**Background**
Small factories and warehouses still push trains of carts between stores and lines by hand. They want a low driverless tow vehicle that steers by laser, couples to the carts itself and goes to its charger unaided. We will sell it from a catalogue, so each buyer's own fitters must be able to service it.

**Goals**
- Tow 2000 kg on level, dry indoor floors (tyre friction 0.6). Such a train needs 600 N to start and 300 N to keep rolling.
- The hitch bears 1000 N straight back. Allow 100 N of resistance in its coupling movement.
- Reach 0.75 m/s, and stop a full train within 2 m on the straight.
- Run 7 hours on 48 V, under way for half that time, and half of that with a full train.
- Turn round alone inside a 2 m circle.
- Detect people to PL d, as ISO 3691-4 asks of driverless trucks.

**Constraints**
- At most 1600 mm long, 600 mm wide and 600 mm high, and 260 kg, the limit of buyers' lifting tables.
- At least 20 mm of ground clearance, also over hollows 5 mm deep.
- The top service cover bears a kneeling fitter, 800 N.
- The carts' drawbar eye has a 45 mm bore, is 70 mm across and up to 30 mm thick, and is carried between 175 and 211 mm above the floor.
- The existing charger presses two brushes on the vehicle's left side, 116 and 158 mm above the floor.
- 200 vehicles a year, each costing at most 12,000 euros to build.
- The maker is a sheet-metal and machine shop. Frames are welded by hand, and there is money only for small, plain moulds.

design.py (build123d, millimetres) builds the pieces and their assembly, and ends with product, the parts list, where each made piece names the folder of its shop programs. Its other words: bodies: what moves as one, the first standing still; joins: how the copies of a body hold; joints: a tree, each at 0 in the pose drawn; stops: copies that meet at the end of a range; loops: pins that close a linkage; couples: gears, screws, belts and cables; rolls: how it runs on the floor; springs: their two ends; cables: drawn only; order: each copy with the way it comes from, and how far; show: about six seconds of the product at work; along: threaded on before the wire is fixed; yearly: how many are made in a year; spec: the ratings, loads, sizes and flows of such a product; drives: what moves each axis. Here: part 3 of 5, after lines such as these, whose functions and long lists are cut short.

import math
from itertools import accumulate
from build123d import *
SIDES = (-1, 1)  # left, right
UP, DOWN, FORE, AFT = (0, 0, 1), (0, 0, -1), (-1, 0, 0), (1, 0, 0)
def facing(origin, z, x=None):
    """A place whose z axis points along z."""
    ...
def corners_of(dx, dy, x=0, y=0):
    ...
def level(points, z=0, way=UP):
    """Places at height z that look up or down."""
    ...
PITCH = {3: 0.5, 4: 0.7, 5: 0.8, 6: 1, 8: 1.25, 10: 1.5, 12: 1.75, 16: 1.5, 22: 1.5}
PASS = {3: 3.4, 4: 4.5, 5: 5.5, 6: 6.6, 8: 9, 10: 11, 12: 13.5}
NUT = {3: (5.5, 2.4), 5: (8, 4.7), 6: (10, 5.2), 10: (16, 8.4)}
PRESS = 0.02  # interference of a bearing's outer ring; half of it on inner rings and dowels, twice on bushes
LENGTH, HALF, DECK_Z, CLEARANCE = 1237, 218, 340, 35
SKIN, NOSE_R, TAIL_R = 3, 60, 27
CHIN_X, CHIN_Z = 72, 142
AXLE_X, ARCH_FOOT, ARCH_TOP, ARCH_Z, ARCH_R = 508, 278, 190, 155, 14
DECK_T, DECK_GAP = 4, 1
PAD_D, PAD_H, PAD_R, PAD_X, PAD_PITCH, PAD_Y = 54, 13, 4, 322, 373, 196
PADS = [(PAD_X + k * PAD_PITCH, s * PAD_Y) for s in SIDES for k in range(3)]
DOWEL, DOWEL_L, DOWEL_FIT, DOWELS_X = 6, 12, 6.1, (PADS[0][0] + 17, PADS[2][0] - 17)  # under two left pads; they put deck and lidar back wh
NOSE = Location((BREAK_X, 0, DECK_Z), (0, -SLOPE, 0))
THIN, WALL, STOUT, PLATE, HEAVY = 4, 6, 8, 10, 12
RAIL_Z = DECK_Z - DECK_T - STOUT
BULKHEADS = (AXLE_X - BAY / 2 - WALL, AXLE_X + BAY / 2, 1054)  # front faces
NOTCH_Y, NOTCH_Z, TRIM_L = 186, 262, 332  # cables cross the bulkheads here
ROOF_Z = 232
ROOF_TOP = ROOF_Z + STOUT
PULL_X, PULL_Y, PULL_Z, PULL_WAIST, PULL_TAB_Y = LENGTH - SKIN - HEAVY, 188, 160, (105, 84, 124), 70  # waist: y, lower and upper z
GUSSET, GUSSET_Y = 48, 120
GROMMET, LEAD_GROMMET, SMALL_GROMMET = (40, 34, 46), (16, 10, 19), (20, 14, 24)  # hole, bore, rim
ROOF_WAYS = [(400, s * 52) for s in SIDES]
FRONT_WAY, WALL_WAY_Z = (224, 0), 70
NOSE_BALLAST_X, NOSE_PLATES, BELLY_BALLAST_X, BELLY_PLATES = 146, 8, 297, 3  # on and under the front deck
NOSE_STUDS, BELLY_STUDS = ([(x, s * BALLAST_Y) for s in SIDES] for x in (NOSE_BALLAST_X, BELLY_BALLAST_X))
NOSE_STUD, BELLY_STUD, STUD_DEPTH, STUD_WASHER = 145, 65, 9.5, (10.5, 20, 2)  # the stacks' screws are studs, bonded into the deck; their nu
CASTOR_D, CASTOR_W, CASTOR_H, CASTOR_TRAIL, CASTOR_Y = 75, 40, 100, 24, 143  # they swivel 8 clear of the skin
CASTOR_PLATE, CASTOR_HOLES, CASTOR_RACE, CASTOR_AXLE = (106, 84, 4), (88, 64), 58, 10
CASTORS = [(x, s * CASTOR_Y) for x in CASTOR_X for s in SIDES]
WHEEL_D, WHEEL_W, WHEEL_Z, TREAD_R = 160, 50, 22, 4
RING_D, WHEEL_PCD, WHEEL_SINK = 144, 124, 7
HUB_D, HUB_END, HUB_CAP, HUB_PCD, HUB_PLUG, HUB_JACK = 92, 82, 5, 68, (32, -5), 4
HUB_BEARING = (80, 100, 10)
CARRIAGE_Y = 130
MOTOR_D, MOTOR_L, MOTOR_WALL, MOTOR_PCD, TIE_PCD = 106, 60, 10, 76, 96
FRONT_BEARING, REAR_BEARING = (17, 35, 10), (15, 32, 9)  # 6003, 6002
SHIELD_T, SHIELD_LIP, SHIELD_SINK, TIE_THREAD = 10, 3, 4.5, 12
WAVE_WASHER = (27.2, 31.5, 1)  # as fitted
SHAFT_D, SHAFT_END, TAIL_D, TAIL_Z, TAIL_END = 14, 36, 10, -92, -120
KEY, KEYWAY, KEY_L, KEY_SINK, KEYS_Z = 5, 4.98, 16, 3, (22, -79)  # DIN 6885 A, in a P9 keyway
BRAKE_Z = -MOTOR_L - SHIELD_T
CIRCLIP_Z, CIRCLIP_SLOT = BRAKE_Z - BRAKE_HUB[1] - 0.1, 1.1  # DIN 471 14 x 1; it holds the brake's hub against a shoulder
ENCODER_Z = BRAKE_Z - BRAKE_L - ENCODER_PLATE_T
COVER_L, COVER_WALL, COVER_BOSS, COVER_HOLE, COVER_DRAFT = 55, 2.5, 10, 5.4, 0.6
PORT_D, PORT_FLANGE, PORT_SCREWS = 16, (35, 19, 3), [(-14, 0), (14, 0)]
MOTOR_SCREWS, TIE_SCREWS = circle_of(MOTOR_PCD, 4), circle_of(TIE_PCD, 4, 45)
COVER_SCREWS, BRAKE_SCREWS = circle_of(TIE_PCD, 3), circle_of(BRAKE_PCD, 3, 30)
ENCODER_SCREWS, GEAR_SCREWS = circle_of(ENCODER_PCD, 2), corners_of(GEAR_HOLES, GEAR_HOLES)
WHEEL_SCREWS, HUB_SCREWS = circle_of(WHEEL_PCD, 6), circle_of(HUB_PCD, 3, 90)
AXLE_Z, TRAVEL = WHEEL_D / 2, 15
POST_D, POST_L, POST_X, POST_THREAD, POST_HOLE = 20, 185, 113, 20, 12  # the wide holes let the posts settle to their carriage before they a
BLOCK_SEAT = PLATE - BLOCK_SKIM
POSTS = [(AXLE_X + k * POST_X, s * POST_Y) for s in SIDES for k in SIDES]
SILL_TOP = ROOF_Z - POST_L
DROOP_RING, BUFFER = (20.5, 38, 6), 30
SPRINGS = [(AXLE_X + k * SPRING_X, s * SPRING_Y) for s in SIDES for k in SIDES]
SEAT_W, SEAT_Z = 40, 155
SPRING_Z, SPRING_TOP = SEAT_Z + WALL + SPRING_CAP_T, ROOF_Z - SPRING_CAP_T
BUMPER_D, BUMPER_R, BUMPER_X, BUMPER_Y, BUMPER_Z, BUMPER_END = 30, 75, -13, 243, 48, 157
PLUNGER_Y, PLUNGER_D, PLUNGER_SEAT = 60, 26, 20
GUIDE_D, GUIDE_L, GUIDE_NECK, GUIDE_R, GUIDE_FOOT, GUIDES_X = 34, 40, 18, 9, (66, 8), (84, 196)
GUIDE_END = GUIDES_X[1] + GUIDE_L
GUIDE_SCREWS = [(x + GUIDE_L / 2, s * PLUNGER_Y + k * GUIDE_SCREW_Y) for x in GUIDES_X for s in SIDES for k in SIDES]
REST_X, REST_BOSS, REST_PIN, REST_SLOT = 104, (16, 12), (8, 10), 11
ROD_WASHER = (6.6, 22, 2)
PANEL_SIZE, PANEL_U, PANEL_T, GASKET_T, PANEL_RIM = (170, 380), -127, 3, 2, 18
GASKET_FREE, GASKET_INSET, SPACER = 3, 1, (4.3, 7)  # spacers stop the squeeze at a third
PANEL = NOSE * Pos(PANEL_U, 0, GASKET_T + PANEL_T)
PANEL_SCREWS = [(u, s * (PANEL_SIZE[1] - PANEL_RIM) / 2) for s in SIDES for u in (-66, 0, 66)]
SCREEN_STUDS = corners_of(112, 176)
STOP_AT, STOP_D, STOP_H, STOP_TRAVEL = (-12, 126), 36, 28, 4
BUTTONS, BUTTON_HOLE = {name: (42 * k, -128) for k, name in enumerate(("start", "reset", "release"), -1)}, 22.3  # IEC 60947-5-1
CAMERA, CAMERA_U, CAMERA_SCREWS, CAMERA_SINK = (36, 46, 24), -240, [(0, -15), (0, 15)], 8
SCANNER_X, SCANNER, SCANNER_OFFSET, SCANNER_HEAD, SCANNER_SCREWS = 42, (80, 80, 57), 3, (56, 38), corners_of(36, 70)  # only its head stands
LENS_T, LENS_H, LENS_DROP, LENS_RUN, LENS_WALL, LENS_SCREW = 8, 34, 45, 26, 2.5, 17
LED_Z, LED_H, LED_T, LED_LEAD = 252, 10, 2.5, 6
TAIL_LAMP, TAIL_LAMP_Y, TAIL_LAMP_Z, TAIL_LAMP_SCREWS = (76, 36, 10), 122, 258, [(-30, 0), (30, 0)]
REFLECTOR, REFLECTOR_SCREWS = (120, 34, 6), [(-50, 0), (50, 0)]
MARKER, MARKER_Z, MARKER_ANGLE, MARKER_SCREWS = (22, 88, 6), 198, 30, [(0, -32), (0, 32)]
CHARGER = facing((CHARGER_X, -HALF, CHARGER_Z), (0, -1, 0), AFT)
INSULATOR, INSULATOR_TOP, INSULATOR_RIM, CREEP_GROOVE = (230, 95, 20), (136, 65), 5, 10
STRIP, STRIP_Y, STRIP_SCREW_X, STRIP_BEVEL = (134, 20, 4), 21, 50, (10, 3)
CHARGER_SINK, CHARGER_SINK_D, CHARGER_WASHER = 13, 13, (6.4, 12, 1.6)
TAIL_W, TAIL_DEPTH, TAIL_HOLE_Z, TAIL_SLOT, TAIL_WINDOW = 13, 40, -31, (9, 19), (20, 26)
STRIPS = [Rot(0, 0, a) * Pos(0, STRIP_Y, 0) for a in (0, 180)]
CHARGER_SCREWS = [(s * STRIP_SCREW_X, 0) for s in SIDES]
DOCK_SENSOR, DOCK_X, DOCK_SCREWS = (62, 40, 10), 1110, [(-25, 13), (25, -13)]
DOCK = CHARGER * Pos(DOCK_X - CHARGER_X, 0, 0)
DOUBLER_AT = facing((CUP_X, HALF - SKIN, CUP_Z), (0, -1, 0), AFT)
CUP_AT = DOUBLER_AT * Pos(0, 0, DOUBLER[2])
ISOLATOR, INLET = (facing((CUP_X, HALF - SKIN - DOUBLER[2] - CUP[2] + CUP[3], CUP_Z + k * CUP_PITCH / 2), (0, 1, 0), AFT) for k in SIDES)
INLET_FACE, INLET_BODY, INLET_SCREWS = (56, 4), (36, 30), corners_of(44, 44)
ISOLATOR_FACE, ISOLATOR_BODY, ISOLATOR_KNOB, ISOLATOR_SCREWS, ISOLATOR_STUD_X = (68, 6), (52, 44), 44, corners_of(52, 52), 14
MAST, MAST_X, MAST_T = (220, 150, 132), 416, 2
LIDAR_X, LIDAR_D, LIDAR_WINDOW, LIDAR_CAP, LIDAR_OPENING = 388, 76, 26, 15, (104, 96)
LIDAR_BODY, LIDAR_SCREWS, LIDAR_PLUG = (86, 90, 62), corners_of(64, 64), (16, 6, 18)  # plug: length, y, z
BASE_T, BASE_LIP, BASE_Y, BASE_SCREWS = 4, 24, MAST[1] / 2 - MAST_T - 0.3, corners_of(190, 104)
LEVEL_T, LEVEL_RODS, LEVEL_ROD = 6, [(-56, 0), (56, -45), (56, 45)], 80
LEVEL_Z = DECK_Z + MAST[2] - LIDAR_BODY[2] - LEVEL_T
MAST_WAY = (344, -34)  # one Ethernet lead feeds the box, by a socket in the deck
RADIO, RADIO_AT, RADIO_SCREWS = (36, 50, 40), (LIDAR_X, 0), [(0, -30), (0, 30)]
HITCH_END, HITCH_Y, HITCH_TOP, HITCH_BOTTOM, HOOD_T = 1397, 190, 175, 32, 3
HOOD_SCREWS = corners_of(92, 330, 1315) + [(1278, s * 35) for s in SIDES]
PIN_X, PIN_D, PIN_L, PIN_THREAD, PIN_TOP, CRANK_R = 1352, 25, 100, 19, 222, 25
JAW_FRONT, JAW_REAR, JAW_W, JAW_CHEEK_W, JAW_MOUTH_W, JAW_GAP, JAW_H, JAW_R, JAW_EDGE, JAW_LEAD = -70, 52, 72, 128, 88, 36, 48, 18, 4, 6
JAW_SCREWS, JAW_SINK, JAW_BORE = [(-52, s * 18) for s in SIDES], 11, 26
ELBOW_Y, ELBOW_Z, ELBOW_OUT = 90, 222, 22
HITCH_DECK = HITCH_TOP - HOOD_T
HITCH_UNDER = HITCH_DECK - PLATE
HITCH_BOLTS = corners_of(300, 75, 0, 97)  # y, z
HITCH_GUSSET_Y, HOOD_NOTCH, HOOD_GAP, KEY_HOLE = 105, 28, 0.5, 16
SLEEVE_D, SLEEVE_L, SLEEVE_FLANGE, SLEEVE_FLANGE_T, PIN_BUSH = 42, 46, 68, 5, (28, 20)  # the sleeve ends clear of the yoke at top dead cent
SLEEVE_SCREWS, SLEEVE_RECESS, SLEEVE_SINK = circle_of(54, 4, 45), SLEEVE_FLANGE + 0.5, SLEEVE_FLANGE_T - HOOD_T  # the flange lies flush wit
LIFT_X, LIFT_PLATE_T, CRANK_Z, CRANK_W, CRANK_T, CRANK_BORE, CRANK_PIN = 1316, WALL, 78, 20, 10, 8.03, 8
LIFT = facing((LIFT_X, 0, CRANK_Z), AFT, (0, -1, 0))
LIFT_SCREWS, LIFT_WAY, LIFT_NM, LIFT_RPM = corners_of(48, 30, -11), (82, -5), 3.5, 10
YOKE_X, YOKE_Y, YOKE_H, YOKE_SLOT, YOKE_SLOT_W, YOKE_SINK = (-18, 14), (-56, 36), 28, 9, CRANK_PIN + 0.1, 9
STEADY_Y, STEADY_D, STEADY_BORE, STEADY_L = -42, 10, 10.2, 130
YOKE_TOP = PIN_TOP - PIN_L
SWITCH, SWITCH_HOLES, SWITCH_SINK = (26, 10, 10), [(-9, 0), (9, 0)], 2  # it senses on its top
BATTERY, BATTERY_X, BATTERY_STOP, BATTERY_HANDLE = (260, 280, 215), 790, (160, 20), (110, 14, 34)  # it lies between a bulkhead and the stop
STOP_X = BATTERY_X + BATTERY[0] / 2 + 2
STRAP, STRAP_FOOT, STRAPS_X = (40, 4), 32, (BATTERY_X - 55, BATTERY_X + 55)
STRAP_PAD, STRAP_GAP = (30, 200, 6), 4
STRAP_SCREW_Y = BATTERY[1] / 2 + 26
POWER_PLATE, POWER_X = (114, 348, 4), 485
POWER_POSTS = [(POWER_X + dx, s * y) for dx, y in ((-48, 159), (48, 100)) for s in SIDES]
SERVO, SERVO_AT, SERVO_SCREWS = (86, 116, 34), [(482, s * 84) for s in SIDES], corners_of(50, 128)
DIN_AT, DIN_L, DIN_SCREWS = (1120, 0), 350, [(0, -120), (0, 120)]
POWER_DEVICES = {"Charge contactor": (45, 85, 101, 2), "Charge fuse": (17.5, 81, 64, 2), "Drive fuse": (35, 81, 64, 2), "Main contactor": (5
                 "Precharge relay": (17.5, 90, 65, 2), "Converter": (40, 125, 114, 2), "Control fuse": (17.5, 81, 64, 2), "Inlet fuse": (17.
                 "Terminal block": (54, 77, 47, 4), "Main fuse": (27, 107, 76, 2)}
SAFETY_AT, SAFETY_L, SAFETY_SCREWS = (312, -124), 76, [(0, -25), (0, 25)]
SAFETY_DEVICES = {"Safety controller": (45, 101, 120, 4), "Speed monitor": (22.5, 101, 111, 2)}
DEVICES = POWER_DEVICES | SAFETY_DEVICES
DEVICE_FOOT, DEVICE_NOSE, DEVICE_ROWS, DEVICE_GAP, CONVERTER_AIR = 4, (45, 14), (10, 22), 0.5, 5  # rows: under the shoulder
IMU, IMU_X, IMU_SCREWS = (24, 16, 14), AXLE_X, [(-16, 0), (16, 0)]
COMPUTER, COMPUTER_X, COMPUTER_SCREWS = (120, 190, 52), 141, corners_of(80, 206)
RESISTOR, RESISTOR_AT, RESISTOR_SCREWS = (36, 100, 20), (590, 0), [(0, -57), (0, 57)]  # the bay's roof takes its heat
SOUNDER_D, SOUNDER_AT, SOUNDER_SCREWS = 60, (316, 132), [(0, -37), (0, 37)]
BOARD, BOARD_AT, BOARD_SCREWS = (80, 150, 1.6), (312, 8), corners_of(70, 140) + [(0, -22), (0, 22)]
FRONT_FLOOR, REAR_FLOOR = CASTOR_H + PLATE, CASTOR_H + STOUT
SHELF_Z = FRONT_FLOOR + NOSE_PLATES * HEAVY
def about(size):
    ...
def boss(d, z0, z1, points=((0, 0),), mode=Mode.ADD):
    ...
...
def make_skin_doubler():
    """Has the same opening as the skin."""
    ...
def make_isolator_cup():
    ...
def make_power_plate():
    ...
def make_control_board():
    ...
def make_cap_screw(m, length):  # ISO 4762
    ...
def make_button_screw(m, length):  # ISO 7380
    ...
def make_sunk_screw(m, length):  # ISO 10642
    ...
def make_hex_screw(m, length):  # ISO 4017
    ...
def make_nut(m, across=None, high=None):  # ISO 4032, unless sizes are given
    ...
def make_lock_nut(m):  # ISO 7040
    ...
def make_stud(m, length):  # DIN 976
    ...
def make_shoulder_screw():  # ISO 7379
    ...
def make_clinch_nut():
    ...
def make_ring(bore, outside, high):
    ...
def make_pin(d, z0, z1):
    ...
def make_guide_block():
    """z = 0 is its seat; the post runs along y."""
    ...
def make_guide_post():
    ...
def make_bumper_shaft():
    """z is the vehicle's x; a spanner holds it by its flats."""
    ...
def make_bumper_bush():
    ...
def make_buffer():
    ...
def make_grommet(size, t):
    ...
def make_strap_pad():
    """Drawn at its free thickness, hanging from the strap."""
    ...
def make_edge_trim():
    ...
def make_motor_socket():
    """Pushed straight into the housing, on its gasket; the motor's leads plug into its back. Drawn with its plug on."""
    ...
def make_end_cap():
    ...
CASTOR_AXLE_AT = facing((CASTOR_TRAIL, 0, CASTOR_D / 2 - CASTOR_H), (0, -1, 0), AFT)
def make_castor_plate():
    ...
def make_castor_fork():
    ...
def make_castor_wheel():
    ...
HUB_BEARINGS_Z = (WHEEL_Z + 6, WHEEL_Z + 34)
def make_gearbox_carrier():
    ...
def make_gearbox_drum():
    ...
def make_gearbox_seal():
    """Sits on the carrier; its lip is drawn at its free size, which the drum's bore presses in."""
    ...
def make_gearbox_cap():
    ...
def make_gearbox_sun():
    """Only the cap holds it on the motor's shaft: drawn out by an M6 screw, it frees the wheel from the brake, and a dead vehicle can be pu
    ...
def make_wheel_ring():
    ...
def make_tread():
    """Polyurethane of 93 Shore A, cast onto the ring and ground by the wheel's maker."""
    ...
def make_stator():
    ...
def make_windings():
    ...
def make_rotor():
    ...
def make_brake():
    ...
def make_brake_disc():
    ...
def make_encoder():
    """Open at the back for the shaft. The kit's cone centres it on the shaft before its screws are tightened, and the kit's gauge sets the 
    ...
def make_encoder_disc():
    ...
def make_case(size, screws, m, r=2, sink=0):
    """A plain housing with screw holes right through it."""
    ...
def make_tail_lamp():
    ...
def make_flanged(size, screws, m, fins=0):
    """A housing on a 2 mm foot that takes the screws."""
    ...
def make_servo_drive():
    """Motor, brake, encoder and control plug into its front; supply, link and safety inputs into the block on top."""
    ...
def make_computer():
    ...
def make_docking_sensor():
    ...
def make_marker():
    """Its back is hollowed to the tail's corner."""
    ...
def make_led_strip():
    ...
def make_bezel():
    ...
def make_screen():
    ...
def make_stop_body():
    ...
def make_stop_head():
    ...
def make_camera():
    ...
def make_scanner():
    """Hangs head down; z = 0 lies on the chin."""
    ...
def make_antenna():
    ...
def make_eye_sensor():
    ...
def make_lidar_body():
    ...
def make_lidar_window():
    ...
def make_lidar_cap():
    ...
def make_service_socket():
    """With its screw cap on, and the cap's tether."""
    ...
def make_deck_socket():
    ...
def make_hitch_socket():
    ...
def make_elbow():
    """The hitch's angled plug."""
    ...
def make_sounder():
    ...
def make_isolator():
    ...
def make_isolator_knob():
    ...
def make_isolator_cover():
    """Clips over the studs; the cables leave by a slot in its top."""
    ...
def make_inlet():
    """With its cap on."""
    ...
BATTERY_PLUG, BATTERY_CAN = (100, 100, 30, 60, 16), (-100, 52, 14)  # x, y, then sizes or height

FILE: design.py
def make_battery():
    l, w, h = BATTERY
    with BuildPart() as battery:
        slab(rounded(l, w, 8), 0, h)
        chamfer(battery.edges().group_by(Axis.Z)[-1], 4)
        slab(rounded(*BATTERY_PLUG[2:4], 3, *BATTERY_PLUG[:2]), h, h + BATTERY_PLUG[4])  # keyed power plug
        boss(16, h, h + BATTERY_CAN[2], [BATTERY_CAN[:2]])  # M12 plug for CAN
        span, bar, high = BATTERY_HANDLE
        for s in SIDES:
            y = s * (w / 2 - span / 2 - 10)
            slab(rounded(span, 2 * high, 12, y, h, Plane.YZ) - rounded(span - 16, 2 * high - 14, 6, y, h, Plane.YZ), *about(bar), way=AFT)
    return battery.part


def make_din_rail(length, screws):  # EN 60715, 35 x 7.5
    with BuildPart() as rail:
        half = [(12.5, 1), (12.5, 7.5), (17.5, 7.5), (17.5, 6.5), (13.5, 6.5), (13.5, 0)]
        slab(outline(*half, *[(-x, z) for x, z in half[::-1]], plane=Plane.XZ), *about(length), way=(0, 1, 0))
        holes(PASS[4], 1, level(screws, 1))
    return rail.part


def terminals(name):
    """A device's half length, the height of its shoulders, and the y of its columns of terminals."""
    w, l, h, count = DEVICES[name]
    return l / 2, DEVICE_FOOT + h - DEVICE_NOSE[1], [w * ((k + 0.5) / count - 0.5) for k in range(count)]


def make_device(name):
    """It clips on the rail, and has terminals in both ends and shoulders."""
    (l, shoulder, columns), (nose, high) = terminals(name), DEVICE_NOSE
    with BuildPart() as device:
        half = [(17.5, 7.5), (17.5, 6.5), (16.7, 6.5), (17.5, DEVICE_FOOT), (l, DEVICE_FOOT), (l, shoulder), (nose / 2, shoulder), (nose / 2, shoulder + high)]
        slab(outline(*half, *[(-x, z) for x, z in half[::-1]], plane=Plane.XZ), *about(DEVICES[name][0]), way=(0, 1, 0))
        holes(7, 4, level([(k * (l - 9), y) for k in SIDES for y in columns], shoulder))
        holes(7, 4, [facing((k * l, y, shoulder - z), (k, 0, 0)) for k in SIDES for y in columns for z in DEVICE_ROWS])
    return device.part


# ---------------------------------------------------------------- bought: units to their data sheets

PARALLEL_KEY_B = 5  # width
PARALLEL_KEY_H = 5  # height
PARALLEL_KEY_L = 16  # length over the round ends
PARALLEL_KEY_CHAMFER = 0.3  # chamfer of the long edges


def make_parallel_key_key():
    with BuildPart() as key:
        with BuildSketch():
            SlotOverall(PARALLEL_KEY_L, PARALLEL_KEY_B)
        extrude(amount=PARALLEL_KEY_H)
        chamfer(key.faces().sort_by(Axis.Z)[0].edges() + key.faces().sort_by(Axis.Z)[-1].edges(), PARALLEL_KEY_CHAMFER)
    return key.part


CIRCLIP_T = 1  # ring thickness
CIRCLIP_LUG = 3.5  # height of the lugs, across the ring
CIRCLIP_B = 2.1  # ring's width opposite the gap
CIRCLIP_HOLE = 1.7  # plier holes
CIRCLIP_WIDE = 3.4  # width of a lug, along the ring
CIRCLIP_GROOVE = 13.4  # groove diameter
CIRCLIP_GAP = 3.3  # gap between the lugs, fitted


def make_circlip():
    inner = CIRCLIP_GROOVE / 2  # it sits on the groove's floor
    across = CIRCLIP_GAP / 2 + CIRCLIP_WIDE / 2  # from the middle to a plier hole
    with BuildPart() as ring:
        with BuildSketch() as flat:
            with Locations((0, 0.2 * CIRCLIP_B)):
                Circle(inner + 0.8 * CIRCLIP_B)  # off centre: the ring thins towards its lugs
            with Locations((-across, -0.6 * inner), (across, -0.6 * inner)):
                Rectangle(CIRCLIP_WIDE, inner + CIRCLIP_LUG, align=(Align.CENTER, Align.MAX))
            Circle(inner + CIRCLIP_LUG, mode=Mode.INTERSECT)
            Circle(inner, mode=Mode.SUBTRACT)
            Rectangle(CIRCLIP_GAP, inner + 2 * CIRCLIP_LUG, align=(Align.CENTER, Align.MAX), mode=Mode.SUBTRACT)
            fillet(flat.vertices(), 0.15 * CIRCLIP_B)
            down = math.sqrt((inner + CIRCLIP_LUG - CIRCLIP_HOLE) ** 2 - across**2)
            with Locations((-across, -down), (across, -down)):
                Circle(CIRCLIP_HOLE / 2, mode=Mode.SUBTRACT)  # for the pliers
        extrude(amount=CIRCLIP_T)
    return ring.part


BOARD_POST_M = 3  # both threads, major diameter
BOARD_POST_PITCH = 0.5  # thread pitch
BOARD_POST_L = 10  # length of the hexagon, the height that it gives
BOARD_POST_STUD = 6  # stud length
BOARD_POST_AF = 5.5  # width across flats
BOARD_POST_DEPTH = 6  # female thread depth


def make_board_post_standoff():
    up, down = (Align.CENTER, Align.CENTER, Align.MIN), (Align.CENTER, Align.CENTER, Align.MAX)
    with BuildPart() as standoff:
        Cylinder(0.59 * BOARD_POST_AF, BOARD_POST_L, align=up)
        chamfer(standoff.edges().filter_by(GeomType.CIRCLE), 0.08 * BOARD_POST_AF)  # turned ends, which cut the hexagon's corners
        with BuildSketch():
            RegularPolygon(BOARD_POST_AF / 2, 6, major_radius=False, rotation=30)
        extrude(amount=BOARD_POST_L, mode=Mode.INTERSECT)
        with Locations((0, 0, BOARD_POST_L)):
            Cylinder(BOARD_POST_M / 2, BOARD_POST_DEPTH, align=down, mode=Mode.SUBTRACT)  # female thread, at its major diameter
        Cylinder(BOARD_POST_M / 2 - 0.65 * BOARD_POST_PITCH, 1.5 * BOARD_POST_PITCH, align=down)  # undercut
        with Locations((0, 0, -1.5 * BOARD_POST_PITCH)):
            Cylinder(BOARD_POST_M / 2, BOARD_POST_STUD - 1.5 * BOARD_POST_PITCH, align=down)  # stud
        chamfer(standoff.edges().group_by(Axis.Z)[0], 0.6 * BOARD_POST_PITCH)
    return standoff.part


PLATE_POST_M = 5  # both threads, major diameter
PLATE_POST_PITCH = 0.8  # thread pitch
PLATE_POST_L = 10  # length of the hexagon, the height that it gives
PLATE_POST_STUD = 8  # stud length
PLATE_POST_AF = 8  # width across flats
PLATE_POST_DEPTH = 7  # female thread depth


def make_plate_post_standoff():
    up, down = (Align.CENTER, Align.CENTER, Align.MIN), (Align.CENTER, Align.CENTER, Align.MAX)
    with BuildPart() as standoff:
        Cylinder(0.59 * PLATE_POST_AF, PLATE_POST_L, align=up)
        chamfer(standoff.edges().filter_by(GeomType.CIRCLE), 0.08 * PLATE_POST_AF)  # turned ends, which cut the hexagon's corners
        with BuildSketch():
            RegularPolygon(PLATE_POST_AF / 2, 6, major_radius=False, rotation=30)
        extrude(amount=PLATE_POST_L, mode=Mode.INTERSECT)
        with Locations((0, 0, PLATE_POST_L)):
            Cylinder(PLATE_POST_M / 2, PLATE_POST_DEPTH, align=down, mode=Mode.SUBTRACT)  # female thread, at its major diameter
        Cylinder(PLATE_POST_M / 2 - 0.65 * PLATE_POST_PITCH, 1.5 * PLATE_POST_PITCH, align=down)  # undercut
        with Locations((0, 0, -1.5 * PLATE_POST_PITCH)):
            Cylinder(PLATE_POST_M / 2, PLATE_POST_STUD - 1.5 * PLATE_POST_PITCH, align=down)  # stud
        chamfer(standoff.edges().group_by(Axis.Z)[0], 0.6 * PLATE_POST_PITCH)
    return standoff.part


LIFT_BOX_L = 58  # gearbox length
LIFT_BOX_W = 40  # gearbox width
LIFT_BOX_H = 33  # gearbox height
LIFT_END = 18  # from the shaft to the gearbox's far end
LIFT_MOTOR = 31.5  # motor diameter
LIFT_MOTOR_L = 52  # motor length
LIFT_SHAFT = 8  # output shaft's diameter
LIFT_OUT = 15  # shaft beyond the mounting face
LIFT_FLAT = 7  # shaft across its flat
LIFT_FLAT_L = 12  # length of the flat
LIFT_BACK = 0  # shaft beyond the other side (0 = one shaft end)
LIFT_BOSS = 13  # diameter of the bush round the shaft
LIFT_BOSS_H = 1  # height of that bush

LIFT_HX = 48  # fixing holes, along the gearbox
LIFT_HY = 30  # fixing holes, across
LIFT_SCREW = 4  # fixing thread, metric coarse
LIFT_DEEP = 6  # depth of the thread


def make_lift_gearbox():
    mid = LIFT_END - LIFT_BOX_L / 2
    with BuildPart() as gearbox:
        with Locations((mid, 0, -LIFT_BOX_H / 2)):
            Box(LIFT_BOX_L, LIFT_BOX_W, LIFT_BOX_H)
        fillet(gearbox.edges().filter_by(Axis.Z), 3)
        with BuildSketch(Plane.XY.offset(-2)):
            with Locations((mid, 0)):
                RectangleRounded(LIFT_BOX_L, LIFT_BOX_W, 3)
                RectangleRounded(LIFT_BOX_L - 0.8, LIFT_BOX_W - 0.8, 2.6, mode=Mode.SUBTRACT)
        extrude(amount=-0.4, mode=Mode.SUBTRACT)  # the joint under the cover plate
        with Locations((0, 0, LIFT_BOSS_H / 2)):
            Cylinder(LIFT_BOSS / 2, LIFT_BOSS_H)
        with Locations((0, 0, -LIFT_BOX_H / 2)):
            Cylinder(LIFT_SHAFT / 2 + 0.05, 2 * LIFT_BOX_H, mode=Mode.SUBTRACT)
        with Locations(*[(mid + x * LIFT_HX / 2, y * LIFT_HY / 2, -LIFT_DEEP / 2) for x in (-1, 1) for y in (-1, 1)]):
            Cylinder(LIFT_SCREW / 2, LIFT_DEEP, mode=Mode.SUBTRACT)
    return gearbox.part


def make_lift_motor():
    back = LIFT_END - LIFT_BOX_L - LIFT_MOTOR_L
    with BuildPart() as motor:
        with Locations(Location((back + LIFT_MOTOR_L / 2, 0, -LIFT_BOX_H / 2), (0, 90, 0))):
            Cylinder(LIFT_MOTOR / 2, LIFT_MOTOR_L)
        fillet(motor.faces().sort_by(Axis.X)[0].edges(), 1.5)
        with Locations(Location((back - 1.2, 0, -LIFT_BOX_H / 2), (0, 90, 0))):
            Cylinder(LIFT_MOTOR * 0.2, 2.4)  # the rear bearing
        with BuildSketch(Plane((back, 0, -LIFT_BOX_H / 2), z_dir=FORE)):
            RegularPolygon(2.5, 6, major_radius=False)  # the worm shaft's end, for a hand key
        extrude(amount=9)
    return motor.part


def make_lift_tags():
    back = LIFT_END - LIFT_BOX_L - LIFT_MOTOR_L
    with BuildPart() as tags:
        with Locations((back - 4, LIFT_MOTOR * 0.33, -LIFT_BOX_H / 2), (back - 4, -LIFT_MOTOR * 0.33, -LIFT_BOX_H / 2)):
            Box(8, 0.5, 2.8)
            Cylinder(0.6, 3, rotation=(90, 0, 0), mode=Mode.SUBTRACT)
    return tags.part


def make_lift_shaft():
    with BuildPart() as shaft:
        with Locations((0, 0, (LIFT_OUT - LIFT_BOX_H - LIFT_BACK) / 2)):
            Cylinder(LIFT_SHAFT / 2, LIFT_OUT + LIFT_BOX_H + LIFT_BACK)
        chamfer(shaft.edges().filter_by(GeomType.CIRCLE), 0.4)
        with Locations((LIFT_FLAT, 0, LIFT_OUT - LIFT_FLAT_L / 2)):
            Box(LIFT_SHAFT, LIFT_SHAFT, LIFT_FLAT_L, mode=Mode.SUBTRACT)
        if LIFT_BACK:
            with Locations((LIFT_FLAT, 0, LIFT_FLAT_L / 2 - LIFT_BOX_H - LIFT_BACK)):
                Box(LIFT_SHAFT, LIFT_SHAFT, LIFT_FLAT_L, mode=Mode.SUBTRACT)
    return shaft.part


BUTTON_BARREL = 22  # barrel thread, major diameter
BUTTON_HEAD = 25  # head diameter
BUTTON_HEAD_H = 2.2  # head height
BUTTON_BUTTON = 17  # button diameter
BUTTON_RAISE = 0.3  # how far the button stands above the head
BUTTON_TRAVEL = 3  # button travel
BUTTON_THREAD_L = 16  # threaded length behind the panel's front
BUTTON_DEPTH = 30  # depth behind the panel's front, without the tabs
BUTTON_TABS = [[-5.5, 0], [0, 0], [5.5, 0], [0, -5.5], [0, 5.5]]  # tabs' places, x and y
BUTTON_TAB_L = 7  # tab length
BUTTON_NUT = 25  # nut across flats
BUTTON_PANEL = 2  # panel thickness for which the nut is drawn
BUTTON_RING = [19.4]  # diameter of the light ring, on lit sizes


def make_button_body():
    with BuildPart() as body:
        with Locations((0, 0, BUTTON_HEAD_H / 2)):
            Cylinder(BUTTON_HEAD / 2, BUTTON_HEAD_H)
        chamfer(body.edges().sort_by(Axis.Z)[-1], 0.8)
        with Locations((0, 0, -BUTTON_THREAD_L / 2)):
            Cylinder(BUTTON_BARREL / 2, BUTTON_THREAD_L)
        with Locations((0, 0, -BUTTON_DEPTH / 2)):
            Cylinder(BUTTON_BARREL / 2 - 1, BUTTON_DEPTH)  # plastic switch block
        with Locations(*[(x, y, -BUTTON_DEPTH - BUTTON_TAB_L / 2) for x, y in BUTTON_TABS]):
            Box(0.5, 2.2 if BUTTON_BARREL < 14 else 2.8, BUTTON_TAB_L)
        with Locations(*[Location((x, y, -BUTTON_DEPTH - BUTTON_TAB_L + 2), (0, 90, 0)) for x, y in BUTTON_TABS]):
            Cylinder(0.6, 1, mode=Mode.SUBTRACT)
        for ring in BUTTON_RING:  # light ring round the button
            with Locations((0, 0, BUTTON_HEAD_H)):
                Cylinder(ring / 2, 0.5, mode=Mode.SUBTRACT)
        with Locations((0, 0, BUTTON_HEAD_H - 2.6 - BUTTON_TRAVEL)):
            Cylinder(BUTTON_BUTTON / 2 + 0.1, 9, align=(Align.CENTER, Align.CENTER, Align.MIN), mode=Mode.SUBTRACT)
    return body.part


def make_button_button():
    with BuildPart() as button:
        with Locations((0, 0, BUTTON_HEAD_H - 2.5)):
            Cylinder(BUTTON_BUTTON / 2, 2.5 + BUTTON_RAISE, align=(Align.CENTER, Align.CENTER, Align.MIN))
        fillet(button.edges().sort_by(Axis.Z)[-1], 0.25)
    return button.part


def make_button_nut():
    with BuildPart() as nut:
        with BuildSketch(Plane.XY.offset(-BUTTON_PANEL)):
            RegularPolygon(BUTTON_NUT / 2, 6, major_radius=False)
            Circle(BUTTON_BARREL / 2 + 0.04, mode=Mode.SUBTRACT)
        extrude(amount=-3)
    return nut.part


# ---------------------------------------------------------------- places

WHEELS = [facing((AXLE_X, s * CARRIAGE_Y, AXLE_Z), (0, s, 0), (-s, 0, 0)) for s in SIDES]
MOTORS = [facing((AXLE_X, s * CARRIAGE_Y, AXLE_Z), (0, s, 0), (0, 0, -s)) for s in SIDES]
LEDGES = [facing((AXLE_X + k * POST_X, 0, SILL_TOP), UP, (-k, 0, 0)) for k in SIDES]


def over(places, points, z=0, way=UP):
    """The pattern on each of places."""
    return [p for place in places for p in on(place, points, z, way)]


def lifted(places, z):
    return [p * Pos(0, 0, z) for p in places]


def flipped(places, z=0):
    return [p * facing((0, 0, z), DOWN, AFT) for p in places]


def in_a_row(rail, devices):
    """The places of devices that stand side by side about the rail's middle."""
    rooms = [w + (2 * CONVERTER_AIR if name == "Converter" else DEVICE_GAP) for name, (w, *_) in devices.items()]
    return {name: rail * Pos(0, end - room / 2 - sum(rooms) / 2, 0) for name, room, end in zip(devices, rooms, accumulate(rooms))}


POWER_RAIL, SAFETY_RAIL = Pos(*DIN_AT, REAR_FLOOR), facing((*SAFETY_AT, FRONT_FLOOR), UP, (0, -1, 0))
DEVICE_PLACES = in_a_row(POWER_RAIL, POWER_DEVICES) | in_a_row(SAFETY_RAIL, SAFETY_DEVICES)
CASTOR_PLACES = level(CASTORS, CASTOR_H)
PLUNGERS = [facing((0, s * PLUNGER_Y, BUMPER_Z), AFT, (0, 1, 0)) for s in SIDES]
GUIDES = [p for x in GUIDES_X for p in lifted(PLUNGERS, x)]
ARM_BOSSES = [Pos(0, 0, BUMPER_Z) * p for p in RESTS]
PORT_PLACES = [p * port for p in MOTORS for port in MOTOR_PORTS]
TAIL_LAMPS = [on_tail(s * TAIL_LAMP_Y, TAIL_LAMP_Z) for s in SIDES]
MARKERS = [marker_place(s) for s in SIDES]
MAST_AT = Pos(MAST_X, 0, DECK_Z)
LIDAR_AT = Pos(LIDAR_X, 0, LEVEL_Z)
LIDAR_TOP = LEVEL_T + LIDAR_BODY[2]
RADIO_PLACE = Pos(*RADIO_AT, DECK_Z + BASE_T)
SLEEVE_AT, JAW_AT = Pos(PIN_X, 0, HITCH_DECK - SLEEVE_SINK), Pos(PIN_X, 0, HITCH_TOP)
CRANK_AT = LIFT * Pos(0, 0, LIFT_PLATE_T + 1)
SWITCH_PLACES = on(LIFT, PIN_SWITCHES, LIFT_PLATE_T)
POWER_Z = ROOF_TOP + PLATE_POST_L
POWER_TOP = POWER_Z + POWER_PLATE[2]
SERVOS = [Pos(*at, POWER_TOP) for at in SERVO_AT]
BOARD_PLACE = Pos(*BOARD_AT, FRONT_FLOOR)
TAIL_BOLTS = [CHARGER * p * facing((STRIP[0] / 2, 0, TAIL_HOLE_Z), AFT) for p in STRIPS]
CAMERA_AT = NOSE * Pos(CAMERA_U, 0, 0)
BATTERY_Z = CLEARANCE + THIN
SHELF_TOP = SHELF_Z + HEAVY
BELLY_Z = CASTOR_H - BELLY_PLATES * HEAVY
STACK_ENDS = level(BELLY_STUDS, BELLY_Z, DOWN) + level(NOSE_STUDS, SHELF_TOP)


if __name__ == "__main__":
    def copies(piece, places):
        return [place * piece for place in places]

    def on_rail(name):
        return DEVICE_PLACES[name] * make_device(name)

    assembly = Compound(children=[
        Pos(0, 0, CLEARANCE) * make_battery_floor(),  # Battery floor-1
        Pos(BULKHEADS[0], 0, 0) * make_front_bulkhead(),  # Front bulkhead-1
        Pos(BULKHEADS[1], 0, 0) * make_bulkhead(),  # Bulkhead-1
        Pos(BULKHEADS[2], 0, 0) * make_riser(),  # Riser-1
        Pos(STOP_X, 0, BATTERY_Z) * make_battery_stop(),  # Battery stop-1
        *copies(make_ledge(), LEDGES),  # Ledge
        Pos(0, 0, ROOF_Z) * make_bay_roof(),  # Bay roof-1
        Pos(0, 0, CASTOR_H) * make_front_deck(),  # Front deck-1
        Pos(0, 0, CASTOR_H) * make_rear_deck(),  # Rear deck-1
        Pos(CHIN_X, 0, 0) * make_front_wall(),  # Front wall-1
        Pos(PULL_X, 0, 0) * make_pull_plate(),  # Pull plate-1
        *copies(make_pull_gusset(), [Pos(PULL_X, s * GUSSET_Y, REAR_FLOOR) for s in SIDES]),  # Pull gusset
        *copies(make_deck_rail(), [Pos(0, s * PAD_Y, RAIL_Z) for s in SIDES]),  # Deck rail
        Location() * make_left_skin(),  # Left skin-1
        Location() * make_right_skin(),  # Right skin-1
        DOUBLER_AT * make_skin_doubler(),  # Skin doubler-1
        CUP_AT * make_isolator_cup(),  # Isolator cup-1
        Pos(0, 0, CHIN_Z) * make_chin(),  # Chin-1
        NOSE * make_nose_top(),  # Nose top-1
        *copies(make_pin(DOWEL + PRESS / 2, 0, DOWEL_L), level([(x, -PAD_Y) for x in DOWELS_X], DECK_Z - 0.5, DOWN)),  # Deck dowel
        *copies(make_edge_trim(), [Pos(x, 0, NOTCH_Z) for x in BULKHEADS[:2]]),  # Edge trim
        *copies(make_grommet(GROMMET, STOUT), level(ROOF_WAYS, ROOF_TOP)),  # Frame grommet
        *copies(make_grommet(LEAD_GROMMET, WALL), [facing((CHIN_X, 0, WALL_WAY_Z), FORE), LIFT * Pos(*LIFT_WAY, LIFT_PLATE_T)]),  # Lead grommet
        *copies(make_grommet(SMALL_GROMMET, PLATE), [Pos(*FRONT_WAY, FRONT_FLOOR), Pos(*HITCH_WAY_AT, HITCH_DECK)]),  # Small grommet
        *copies(make_ballast_plate(), [Pos(BELLY_BALLAST_X, 0, CASTOR_H - (k + 1) * HEAVY) for k in range(BELLY_PLATES)] + [Pos(NOSE_BALLAST_X, 0, FRONT_FLOOR + k * HEAVY) for k in range(NOSE_PLATES)]),  # Ballast plate
        *copies(make_stud(10, BELLY_STUD), level(BELLY_STUDS, CASTOR_H + STUD_DEPTH - BELLY_STUD, DOWN)),  # Ballast screw
        Pos(0, 0, SHELF_Z) * make_computer_shelf(),  # Computer shelf-1
        *copies(make_stud(10, NOSE_STUD), level(NOSE_STUDS, FRONT_FLOOR - STUD_DEPTH + NOSE_STUD)),  # Shelf screw
        *copies(make_ring(*STUD_WASHER), STACK_ENDS),  # Ballast washer
        *copies(make_lock_nut(10), lifted(STACK_ENDS, STUD_WASHER[2])),  # Ballast nut

        *copies(make_castor_plate(), CASTOR_PLACES),  # Castor plate
        *copies(make_castor_fork(), CASTOR_PLACES),  # Castor fork
        *copies(make_castor_wheel(), [p * CASTOR_AXLE_AT for p in CASTOR_PLACES]),  # Castor wheel
        *copies(make_button_screw(8, 12), over(CASTOR_PLACES, corners_of(*CASTOR_HOLES), -CASTOR_PLATE[2], DOWN)),  # Castor screw

        *copies(make_carriage(), WHEELS),  # Carriage
        *copies(make_spring_seat(), [facing((x, y, SEAT_Z), UP, (0, y, 0)) for x, y in SPRINGS]),  # Spring seat
        *copies(make_guide_block(), over(WHEELS, BLOCKS, BLOCK_SEAT)),  # Guide block
        *copies(make_cap_screw(6, 20), over(WHEELS, CARRIAGE_SCREWS, 0, DOWN)),  # Block screw
        *copies(make_guide_post(), level(POSTS, SILL_TOP)),  # Guide post
        *copies(make_button_screw(10, 25), level(POSTS, ROOF_TOP) + level(POSTS, SILL_TOP - PLATE, DOWN)),  # Post screw
        *copies(make_spring_cap(), level(SPRINGS, SPRING_TOP) + level(SPRINGS, SPRING_Z, DOWN)),  # Spring cap
        *copies(make_wheel_spring(), level(SPRINGS, SPRING_Z)),  # Wheel spring
        *copies(make_ring(*DROOP_RING), level(POSTS, SILL_TOP)),  # Droop ring
        *copies(make_sill(), LEDGES),  # Sill
        *copies(make_button_screw(10, 20), over(LEDGES, SILL_SCREWS, -PLATE, DOWN)),  # Sill screw
        *copies(make_buffer(), level(BUFFERS, ROOF_Z, DOWN)),  # Bump stop

        *copies(make_motor_housing(), MOTORS),  # Motor housing
        *copies(make_stator(), MOTORS),  # Stator
        *copies(make_windings(), MOTORS),  # Windings
        *copies(make_rotor(), MOTORS),  # Rotor
        *copies(make_rotor_shaft(), MOTORS),  # Rotor shaft
        *copies(make_ring(FRONT_BEARING[0], 22.8, FRONT_BEARING[2]), lifted(MOTORS, -MOTOR_WALL)),  # Front bearing inner
        *copies(make_ring(23.3, *FRONT_BEARING[1:]), lifted(MOTORS, -MOTOR_WALL)),  # Front bearing outer
        *copies(make_ring(REAR_BEARING[0], 20.4, REAR_BEARING[2]), flipped(MOTORS, SHIELD_LIP - MOTOR_L)),  # Rear bearing inner
        *copies(make_ring(21, *REAR_BEARING[1:]), flipped(MOTORS, SHIELD_LIP - MOTOR_L)),  # Rear bearing outer
        *copies(make_ring(*WAVE_WASHER), flipped(MOTORS, SHIELD_LIP - MOTOR_L - REAR_BEARING[2])),  # Wave washer
        *copies(make_end_shield(), MOTORS),  # End shield
        *copies(make_cap_screw(4, 16), over(MOTORS, TIE_SCREWS, BRAKE_Z + SHIELD_SINK, DOWN)),  # Shield screw
        *copies(make_parallel_key_key(), [p * facing((0, SHAFT_D / 2 - KEY_SINK, z), (0, 1, 0), UP) for p in MOTORS for z in KEYS_Z]),  # Key
        *copies(make_brake(), MOTORS),  # Brake
        *copies(make_brake_disc(), MOTORS),  # Brake disc
        *copies(make_circlip(), flipped(MOTORS, CIRCLIP_Z)),  # Hub circlip
        *copies(make_encoder_plate(), lifted(MOTORS, ENCODER_Z)),  # Encoder plate
        *copies(make_cap_screw(4, 45), over(MOTORS, BRAKE_SCREWS, ENCODER_Z, DOWN)),  # Brake screw
        *copies(make_encoder(), lifted(MOTORS, ENCODER_Z)),  # Encoder
        *copies(make_encoder_disc(), lifted(MOTORS, ENCODER_Z)),  # Encoder disc
        *copies(make_cap_screw(3, 6), over(MOTORS, ENCODER_SCREWS, ENCODER_Z - 3, DOWN)),  # Encoder screw
        *copies(make_motor_cover(), MOTORS),  # Motor cover
        *copies(make_cap_screw(4, 60), over(MOTORS, COVER_SCREWS, BRAKE_Z - COVER_L, DOWN)),  # Cover screw
        *copies(make_motor_socket(), PORT_PLACES),  # Motor socket
        *copies(make_cap_screw(3, 8), over(PORT_PLACES, PORT_SCREWS, PORT_FLANGE[2])),  # Socket screw
        *copies(make_sunk_screw(5, 20), over(MOTORS, MOTOR_SCREWS, PLATE)),  # Motor screw

        *copies(make_gearbox_carrier(), MOTORS),  # Gearbox carrier
        *copies(make_gearbox_sun(), MOTORS),  # Gearbox sun
        *copies(make_ring(*HUB_BEARING), [p * Pos(0, 0, z) for p in WHEELS for z in HUB_BEARINGS_Z]),  # Gearbox bearing
        *copies(make_gearbox_seal(), lifted(WHEELS, WHEEL_Z + 0.5)),  # Gearbox seal
        *copies(make_gearbox_drum(), WHEELS),  # Gearbox drum
        *copies(make_gearbox_cap(), WHEELS),  # Gearbox cap
        *copies(make_button_screw(5, 8), over(WHEELS, HUB_SCREWS, HUB_END + HUB_CAP - 3)),  # Cap screw
        *copies(make_cap_screw(8, 20), over(MOTORS, GEAR_SCREWS, 0, DOWN)),  # Gearbox screw
        *copies(make_wheel_ring(), WHEELS),  # Wheel ring
        *copies(make_tread(), WHEELS),  # Tread
        *copies(make_cap_screw(6, 40), over(WHEELS, WHEEL_SCREWS, WHEEL_Z + WHEEL_W - WHEEL_SINK)),  # Wheel screw

        Pos(0, 0, BUMPER_Z) * make_bumper_hoop(),  # Bumper hoop-1
        Pos(0, 0, BUMPER_Z) * make_safety_edge(),  # Safety edge-1
        *copies(make_end_cap(), [facing((BUMPER_END, s * BUMPER_Y, BUMPER_Z), AFT) for s in SIDES]),  # Bumper cap
        *copies(make_bumper_rod(), PLUNGERS),  # Bumper rod
        *copies(make_arm_boss(), ARM_BOSSES),  # Arm boss
        *copies(make_shoulder_screw(), lifted(ARM_BOSSES, REST_BOSS[1])),  # Arm screw
        *copies(make_bumper_shaft(), PLUNGERS),  # Bumper shaft
        *copies(make_bumper_spring(), lifted(PLUNGERS, PLUNGER_SEAT)),  # Bumper spring
        *copies(make_bumper_guide(), GUIDES),  # Bumper guide
        *copies(make_bumper_bush(), GUIDES),  # Bumper bush
        *copies(make_cap_screw(6, 16), level(GUIDE_SCREWS, CASTOR_H - GUIDE_FOOT[1], DOWN)),  # Guide screw
        *copies(make_ring(*ROD_WASHER), lifted(PLUNGERS, GUIDE_END)),  # Rod washer
        *copies(make_cap_screw(6, 12), lifted(PLUNGERS, GUIDE_END + ROD_WASHER[2])),  # Rod screw

        Pos(LENGTH, 0, 0) * make_hitch_back(),  # Hitch back-1
        Pos(0, 0, HITCH_UNDER) * make_hitch_top(),  # Hitch top-1
        *copies(make_hitch_gusset(), [Pos(0, s * (HITCH_GUSSET_Y + WALL / 2), 0) for s in SIDES]),  # Hitch gusset
        LIFT * make_lift_plate(),  # Lift plate-1
        *copies(make_case(SWITCH, SWITCH_HOLES, 3, 1, SWITCH_SINK), SWITCH_PLACES),  # Proximity switch
        *copies(make_button_screw(3, 12), over(SWITCH_PLACES, SWITCH_HOLES, SWITCH[2] - SWITCH_SINK)),  # Hitch switch screw
        LIFT * make_lift_gearbox(),  # Lift gearbox-1
        LIFT * make_lift_motor(),  # Lift motor-1
        LIFT * make_lift_tags(),  # Lift motor tags-1
        LIFT * make_lift_shaft(),  # Lift shaft-1
        *copies(make_sunk_screw(4, 10), on(LIFT, LIFT_SCREWS, LIFT_PLATE_T)),  # Lift screw
        CRANK_AT * make_crank(),  # Crank-1
        CRANK_AT * Pos(0, -CRANK_R, 0) * make_pin(CRANK_PIN + PRESS / 2, 0, 18),  # Crank pin-1
        CRANK_AT * CRANK_SET * Pos(0, 0, -1) * make_pin(5, -6, 0),  # Crank screw-1
        SLEEVE_AT * make_pin_sleeve(),  # Pin sleeve-1
        *copies(make_ring(PIN_D, PIN_BUSH[0] + 2 * PRESS, PIN_BUSH[1]), [SLEEVE_AT * Pos(0, 0, z) for z in (SLEEVE_FLANGE_T - 1 - PIN_BUSH[1], 1 - SLEEVE_L)]),  # Pin bush
        *copies(make_sunk_screw(5, 12), on(SLEEVE_AT, SLEEVE_SCREWS, SLEEVE_FLANGE_T)),  # Sleeve screw
        Pos(PIN_X, 0, YOKE_TOP) * make_hitch_pin(),  # Hitch pin-1
        Pos(PIN_X, 0, YOKE_TOP) * make_yoke(),  # Yoke-1
        facing((PIN_X, 0, YOKE_TOP - YOKE_H + YOKE_SINK), DOWN) * make_cap_screw(8, 35),  # Yoke screw-1
        Pos(PIN_X, STEADY_Y, HITCH_DECK - STEADY_L) * make_pin(STEADY_D - 0.025, 0, STEADY_L),  # Steady rod-1
        *copies(make_cap_screw(12, 20), lifted([on_tail(y, z) for y, z in HITCH_BOLTS], WALL)),  # Hitch bolt
        Location() * make_hitch_hood(),  # Hitch hood-1
        *copies(make_button_screw(6, 10), level(HOOD_SCREWS, HITCH_TOP)),  # Hood screw
        JAW_AT * make_hitch_jaw(),  # Hitch jaw-1
        *copies(make_cap_screw(10, 50), on(JAW_AT, JAW_SCREWS, JAW_H - JAW_SINK)),  # Jaw screw
        JAW_AT * EYE_SENSOR * make_eye_sensor(),  # Drawbar sensor-1
        JAW_AT * EYE_SENSOR * make_nut(12, 17, 4),  # Sensor nut-1
        on_tail(ELBOW_Y, ELBOW_Z) * make_hitch_socket(),  # Hitch socket-1
        on_tail(ELBOW_Y, ELBOW_Z) * make_elbow(),  # Cable elbow-1
        *copies(make_nut(16, 20, 5), flipped([on_tail(ELBOW_Y, ELBOW_Z)], -SKIN) + flipped([MAST_AT * p for p in ANTENNAS], -MAST_T)),  # Lock nut

        Location() * make_left_lens(),  # Left lens-1
        Location() * make_right_lens(),  # Right lens-1
        *copies(make_led_strip(), [facing((NOSE_R, s * (HALF - NOSE_R), LED_Z), (0, 0, s), (0, s, 0)) for s in SIDES]),  # Corner lamp
        *copies(make_button_screw(3, 10), lifted(lens_screws(-1) + lens_screws(1), LENS_T - 2)),  # Lens screw
        *copies(make_tail_lamp(), TAIL_LAMPS),  # Tail lamp
        *copies(make_button_screw(3, 10), over(TAIL_LAMPS, TAIL_LAMP_SCREWS, TAIL_LAMP[2] - 3)),  # Tail lamp screw
        on_tail(0, TAIL_LAMP_Z) * make_case(REFLECTOR, REFLECTOR_SCREWS, 3, 4, 2),  # Tail reflector-1
        *copies(make_marker(), MARKERS),  # Corner reflector
        *copies(make_button_screw(3, 8), on(on_tail(0, TAIL_LAMP_Z), REFLECTOR_SCREWS, REFLECTOR[2] - 2) + over(MARKERS, MARKER_SCREWS, MARKER[2] - 2)),  # Reflector screw

        CHARGER * make_charging_insulator(),  # Charging insulator-1
        *copies(make_contact_strip(), [CHARGER * p for p in STRIPS]),  # Contact strip
        *copies(make_sunk_screw(4, 16), on(CHARGER, STRIP_SCREWS, INSULATOR[2])),  # Strip screw
        *copies(make_clinch_nut(), on(CHARGER, CHARGER_SCREWS, -SKIN, DOWN)),  # Clinch nut
        *copies(make_ring(*CHARGER_WASHER), on(CHARGER, CHARGER_SCREWS, INSULATOR[2] - CHARGER_SINK)),  # Insulator washer
        *copies(make_cap_screw(6, 16), on(CHARGER, CHARGER_SCREWS, INSULATOR[2] - CHARGER_SINK + CHARGER_WASHER[2])),  # Insulator screw
        *copies(make_cap_screw(5, 12), TAIL_BOLTS),  # Terminal screw
        *copies(make_lock_nut(5), flipped(TAIL_BOLTS, -STRIP[2])),  # Terminal nut
        DOCK * make_docking_sensor(),  # Docking sensor-1

        *copies(make_button_screw(3, 10), on(DOCK, DOCK_SCREWS, DOCK_SENSOR[2] - 3)),  # Docking screw
        ISOLATOR * make_isolator(),  # Isolator-1
        ISOLATOR * make_isolator_knob(),  # Isolator knob-1
        ISOLATOR * make_isolator_cover(),  # Isolator cover-1
        *copies(make_button_screw(4, 10), on(ISOLATOR, ISOLATOR_SCREWS, ISOLATOR_FACE[1])),  # Isolator screw
        INLET * make_inlet(),  # Charging socket-1
        *copies(make_button_screw(4, 8), on(INLET, INLET_SCREWS, INLET_FACE[1])),  # Inlet screw

        Pos(SCANNER_X, 0, CHIN_Z + SKIN) * make_scanner(),  # Obstacle scanner-1
        *copies(make_button_screw(4, 10), level(shifted(SCANNER_SCREWS, SCANNER_X), CHIN_Z, DOWN)),  # Scanner screw
        CAMERA_AT * make_camera(),  # Front sensor-1
        *copies(make_cap_screw(4, 20), on(CAMERA_AT, CAMERA_SCREWS, CAMERA[2] - CAMERA_SINK)),  # Sensor screw
        Pos(COMPUTER_X, 0, SHELF_TOP) * make_computer(),  # Computer-1
        Pos(*RESISTOR_AT, ROOF_TOP) * make_flanged(RESISTOR, RESISTOR_SCREWS, 4, 9),  # Braking resistor-1
        Pos(*SOUNDER_AT, FRONT_FLOOR) * make_sounder(),  # Sounder-1
        *copies(make_cap_screw(4, 6), level(shifted(COMPUTER_SCREWS, COMPUTER_X), SHELF_TOP + 2) + level(FRONT_DECK_SCREWS, FRONT_FLOOR + 2)),  # Nose bay screw
        *copies(make_cap_screw(4, 8), level(RESISTOR_FEET, ROOF_TOP + 2)),  # Resistor screw
        *copies(make_board_post_standoff(), on(BOARD_PLACE, BOARD_SCREWS)),  # Board post
        BOARD_PLACE * Pos(0, 0, BOARD_POST_L) * make_control_board(),  # Control board-1
        *copies(make_cap_screw(3, 6), on(BOARD_PLACE, BOARD_SCREWS, BOARD_POST_L + BOARD[2])),  # Board screw

        *copies(make_plate_post_standoff(), level(POWER_POSTS, ROOF_TOP)),  # Plate post
        Pos(0, 0, POWER_Z) * make_power_plate(),  # Power plate-1
        *copies(make_cap_screw(5, 10), level(POWER_POSTS, POWER_TOP)),  # Plate screw
        *copies(make_servo_drive(), SERVOS),  # Servo drive
        *copies(make_cap_screw(4, 6), over(SERVOS, SERVO_SCREWS, 2)),  # Servo screw
        Pos(IMU_X, 0, POWER_TOP) * make_flanged(IMU, IMU_SCREWS, 3),  # Inertial sensor-1
        *copies(make_cap_screw(3, 5), level(shifted(IMU_SCREWS, IMU_X), POWER_TOP + 2) + on(RADIO_PLACE, RADIO_SCREWS, 2)),  # Foot screw
        POWER_RAIL * make_din_rail(DIN_L, DIN_SCREWS),  # Mounting rail-1
        SAFETY_RAIL * make_din_rail(SAFETY_L, SAFETY_SCREWS),  # Safety rail-1
        *copies(make_button_screw(4, 6), on(POWER_RAIL, DIN_SCREWS, 1) + on(SAFETY_RAIL, SAFETY_SCREWS, 1)),  # Rail screw
        on_rail("Control fuse"),  # Control fuse-1
        on_rail("Charge fuse"),  # Charge fuse-1
        on_rail("Charge contactor"),  # Charge contactor-1
        on_rail("Main fuse"),  # Main fuse-1
        on_rail("Terminal block"),  # Terminal block-1
        on_rail("Converter"),  # Converter-1
        on_rail("Safety controller"),  # Safety controller-1
        on_rail("Speed monitor"),  # Speed monitor-1
        on_rail("Inlet fuse"),  # Inlet fuse-1
        on_rail("Precharge relay"),  # Precharge relay-1
        on_rail("Main contactor"),  # Main contactor-1
        on_rail("Drive fuse"),  # Drive fuse-1
        Pos(BATTERY_X, 0, BATTERY_Z) * make_battery(),  # Battery-1
        *copies(make_battery_strap(), [Pos(x, 0, BATTERY_Z) for x in STRAPS_X]),  # Battery strap
        *copies(make_strap_pad(), [Pos(x, 0, BATTERY_Z + BATTERY[2] + STRAP_GAP) for x in STRAPS_X]),  # Strap pad
        *copies(make_cap_screw(6, 10), level([(x, s * STRAP_SCREW_Y) for x in STRAPS_X for s in SIDES], BATTERY_Z + STRAP[1])),  # Strap screw

        NOSE * Pos(PANEL_U, 0, 0) * make_panel_gasket(),  # Panel gasket-1
        *copies(make_ring(*SPACER, GASKET_T), on(PANEL, PANEL_SCREWS, -PANEL_T - GASKET_T)),  # Panel spacer
        PANEL * make_control_panel(),  # Control panel-1
        *copies(make_button_screw(4, 10), on(PANEL, PANEL_SCREWS)),  # Panel screw
        PANEL * make_bezel(),  # Touch panel-1
        PANEL * make_screen(),  # Screen-1
        *copies(make_nut(3), on(PANEL, SCREEN_STUDS, -PANEL_T, DOWN)),  # Screen nut
        PANEL * Pos(*STOP_AT) * make_stop_body(),  # Stop button-1
        PANEL * Pos(*STOP_AT) * make_stop_head(),  # Stop head-1
        *copies(make_button_body(), on(PANEL, BUTTONS.values())),  # Push button
        *copies(make_button_button(), on(PANEL, BUTTONS.values())),  # Button cap
        *copies(make_button_nut(), on(PANEL, BUTTONS.values(), BUTTON_PANEL - PANEL_T)),  # Button nut
        *copies(make_nut(22, 26, 4), on(PANEL, [STOP_AT], -PANEL_T, DOWN) + flipped([MAST_AT * p for p in SOCKETS], -MAST_T) + level([MAST_WAY], DECK_Z - DECK_T, DOWN)),  # Panel nut

        Pos(0, 0, DECK_Z - DECK_T) * make_deck(),  # Deck-1
        Pos(*MAST_WAY, DECK_Z) * make_deck_socket(),  # Deck socket-1
        *copies(make_deck_pad(), level(PADS, DECK_Z)),  # Deck pad
        *copies(make_sunk_screw(8, 25), level(PADS, DECK_Z + PAD_H)),  # Pad screw
        MAST_AT * make_lidar_base(),  # Lidar base-1
        *copies(make_cap_screw(4, 8), on(MAST_AT, BASE_SCREWS, BASE_T)),  # Base screw
        *copies(make_hex_screw(6, LEVEL_ROD), level(shifted(LEVEL_RODS, LIDAR_X), DECK_Z, DOWN)),  # Levelling screw
        *copies(make_nut(6), [p for z in (DECK_Z + BASE_T, LEVEL_Z - NUT[6][1], LEVEL_Z + LEVEL_T) for p in level(shifted(LEVEL_RODS, LIDAR_X), z)]),  # Levelling nut
        LIDAR_AT * make_levelling_plate(),  # Levelling plate-1
        LIDAR_AT * Pos(0, 0, LEVEL_T) * make_lidar_body(),  # Lidar-1
        LIDAR_AT * Pos(0, 0, LIDAR_TOP) * make_lidar_window(),  # Lidar window-1
        LIDAR_AT * Pos(0, 0, LIDAR_TOP + LIDAR_WINDOW) * make_lidar_cap(),  # Lidar cap-1
        *copies(make_cap_screw(5, 16), on(LIDAR_AT, LIDAR_SCREWS, 0, DOWN)),  # Lidar screw
        RADIO_PLACE * make_flanged(RADIO, RADIO_SCREWS, 3),  # Radio-1
        MAST_AT * make_lidar_box(),  # Lidar box-1
        *copies(make_service_socket(), [MAST_AT * p for p in SOCKETS]),  # Service socket
        *copies(make_antenna(), [MAST_AT * p for p in ANTENNAS]),  # Antenna
        *copies(make_button_screw(4, 8), [MAST_AT * p for p in mast_screws(MAST[1] / 2)]),  # Box screw
    ])


# ---------------------------------------------------------------- product

WHITE, FRAME_PAINT, STEEL, STRONG = "#dfe5ec paint", "#26282d paint", "mild steel S235", "structural steel S355"
WAYS = {-1: [0, -1, 0], 1: [0, 1, 0]}
SIDE_NAME = {-1: "left", 1: "right"}
CASTOR_NAMES = [f"{end} {SIDE_NAME[s]}" for end in ("front", "rear") for s in SIDES]


def made(name, material, finish, **more):
    return {name: {"folder": name.lower().replace(" ", "_"), "material": material, "finish": finish, **more}}


def bought(name, what, material, finish, grams, **more):
    return {name: {"bought": what, "material": material, "finish": finish, "grams": grams, **more}}


def standard(finish, **names):
    return {name.replace("_", " "): {"bought": what, "finish": finish} for name, what in names.items()}


def thread(m, points, z0, z1, male=False, pitch=None):
    return [{"male": male, "d": m, "pitch": pitch or PITCH[m], "from": [x, y, z0], "to": [x, y, z1]} for x, y in points]


def each(name, count, group=0):
    """The names of count copies, from that group of them."""
    return [f"{name}-{group * count + k + 1}" for k in range(count)]


def way_of(place, sign=1):
    return list(Plane(place).z_dir * sign)


def put(copies, way, travel, **more):
    return {"put": [copies] if isinstance(copies, str) else copies, "from": list(way), "travel": travel, **more}


def along(copies, *path):
    return {"put": [copies] if isinstance(copies, str) else copies, "path": [list(move) for move in path]}


def group(name, steps, way, travel):
    return [{"group": name, "steps": steps}, put("@" + name, way, travel)]


AXIS = [(0, 0)]
CASTOR = "swivel castor, top plate 106 x 84, 75 x 40 antistatic polyurethane, 200 kg"
GEARBOX = "planetary hub gearbox 16:1, two stages, 120 N m, wheel load 500 kg, sun shaft drawn out for towing"
WHEEL = "drive wheel 160 x 50 for the hub gearbox, cast and ground polyurethane 93 Shore A on a steel ring, 500 kg"
HITCH_PLUG = "panel socket M16 with angled plug, 12 poles, keyed, 3 A"
MOTOR_KIT = "frameless torque motor 85 x 23, bore 51, 2.4 N m, 48 V, Hall sensors"
BRAKE = "spring-applied brake 4 N m, 24 V 20 W, bore 14, 87 x 36.3"
ENCODER = "safety kit encoder 36 mm, sine and cosine, 1024 periods, SIL 2, PL d, two buffered outputs, 5 V, hub 10 mm with a flat, through shaft, with centring tool"
GEAR_MOTOR = "worm gear motor 24 V 10 rpm, 3.5 N m, 58 x 40, shaft 8 mm, hexagon on the worm shaft"
PUSH_BUTTON = "panel push button 22 mm, momentary, flush, 5 A, lit 24 V"
STOP = "emergency stop button 22 mm, 36 mm head, twist release, 2 NC"
MAIN_SWITCH = "rotary battery isolator 100 A, 60 V dc, panel mounting, detents at off and on, terminal cover"
TOUCH = "touch panel 7 inch, 24 V 6 W, stud mounting"
LIDAR = "navigation lidar, 360 degrees, 40 m, 24 V 8 W, Ethernet"

pieces = {
    **made("Left skin", STEEL, WHITE), **made("Right skin", STEEL, WHITE), **made("Nose top", STEEL, WHITE), **made("Chin", STEEL, WHITE),
    **made("Deck", STEEL, "#d9dbde paint"), **made("Deck pad", "acetal (POM)", "white plastic"),
    **made("Control panel", STEEL, WHITE), **made("Panel gasket", "foam", "black rubber"),
    **made("Left lens", "resin", "#ff8a3c plastic"), **made("Right lens", "resin", "#ff8a3c plastic"),
    **made("Isolator cup", STEEL, WHITE), **made("Skin doubler", STEEL, WHITE),
    **{k: v for name in ("Front wall", "Front deck", "Front bulkhead", "Ledge", "Bay roof", "Bulkhead", "Battery floor", "Battery stop", "Riser", "Rear deck", "Pull plate", "Pull gusset", "Deck rail",
                         "Hitch back", "Hitch top", "Hitch gusset", "Lift plate")
       for k, v in made(name, STRONG, WHITE).items()},
    **made("Carriage", STRONG, FRAME_PAINT), **made("Spring seat", STRONG, FRAME_PAINT), **made("Sill", STRONG, FRAME_PAINT),
    **made("Ballast plate", STEEL, "zinc steel"), **made("Computer shelf", STEEL, "zinc steel"), **made("Spring cap", "acetal (POM)", "black plastic"),
    **made("Wheel spring", "spring steel", "blackened steel"), **made("Bumper spring", "spring steel", "blackened steel"),
    **made("Motor housing", "aluminium 6061-T6", "black anodised aluminium"), **made("End shield", "steel C45", "blackened steel"),
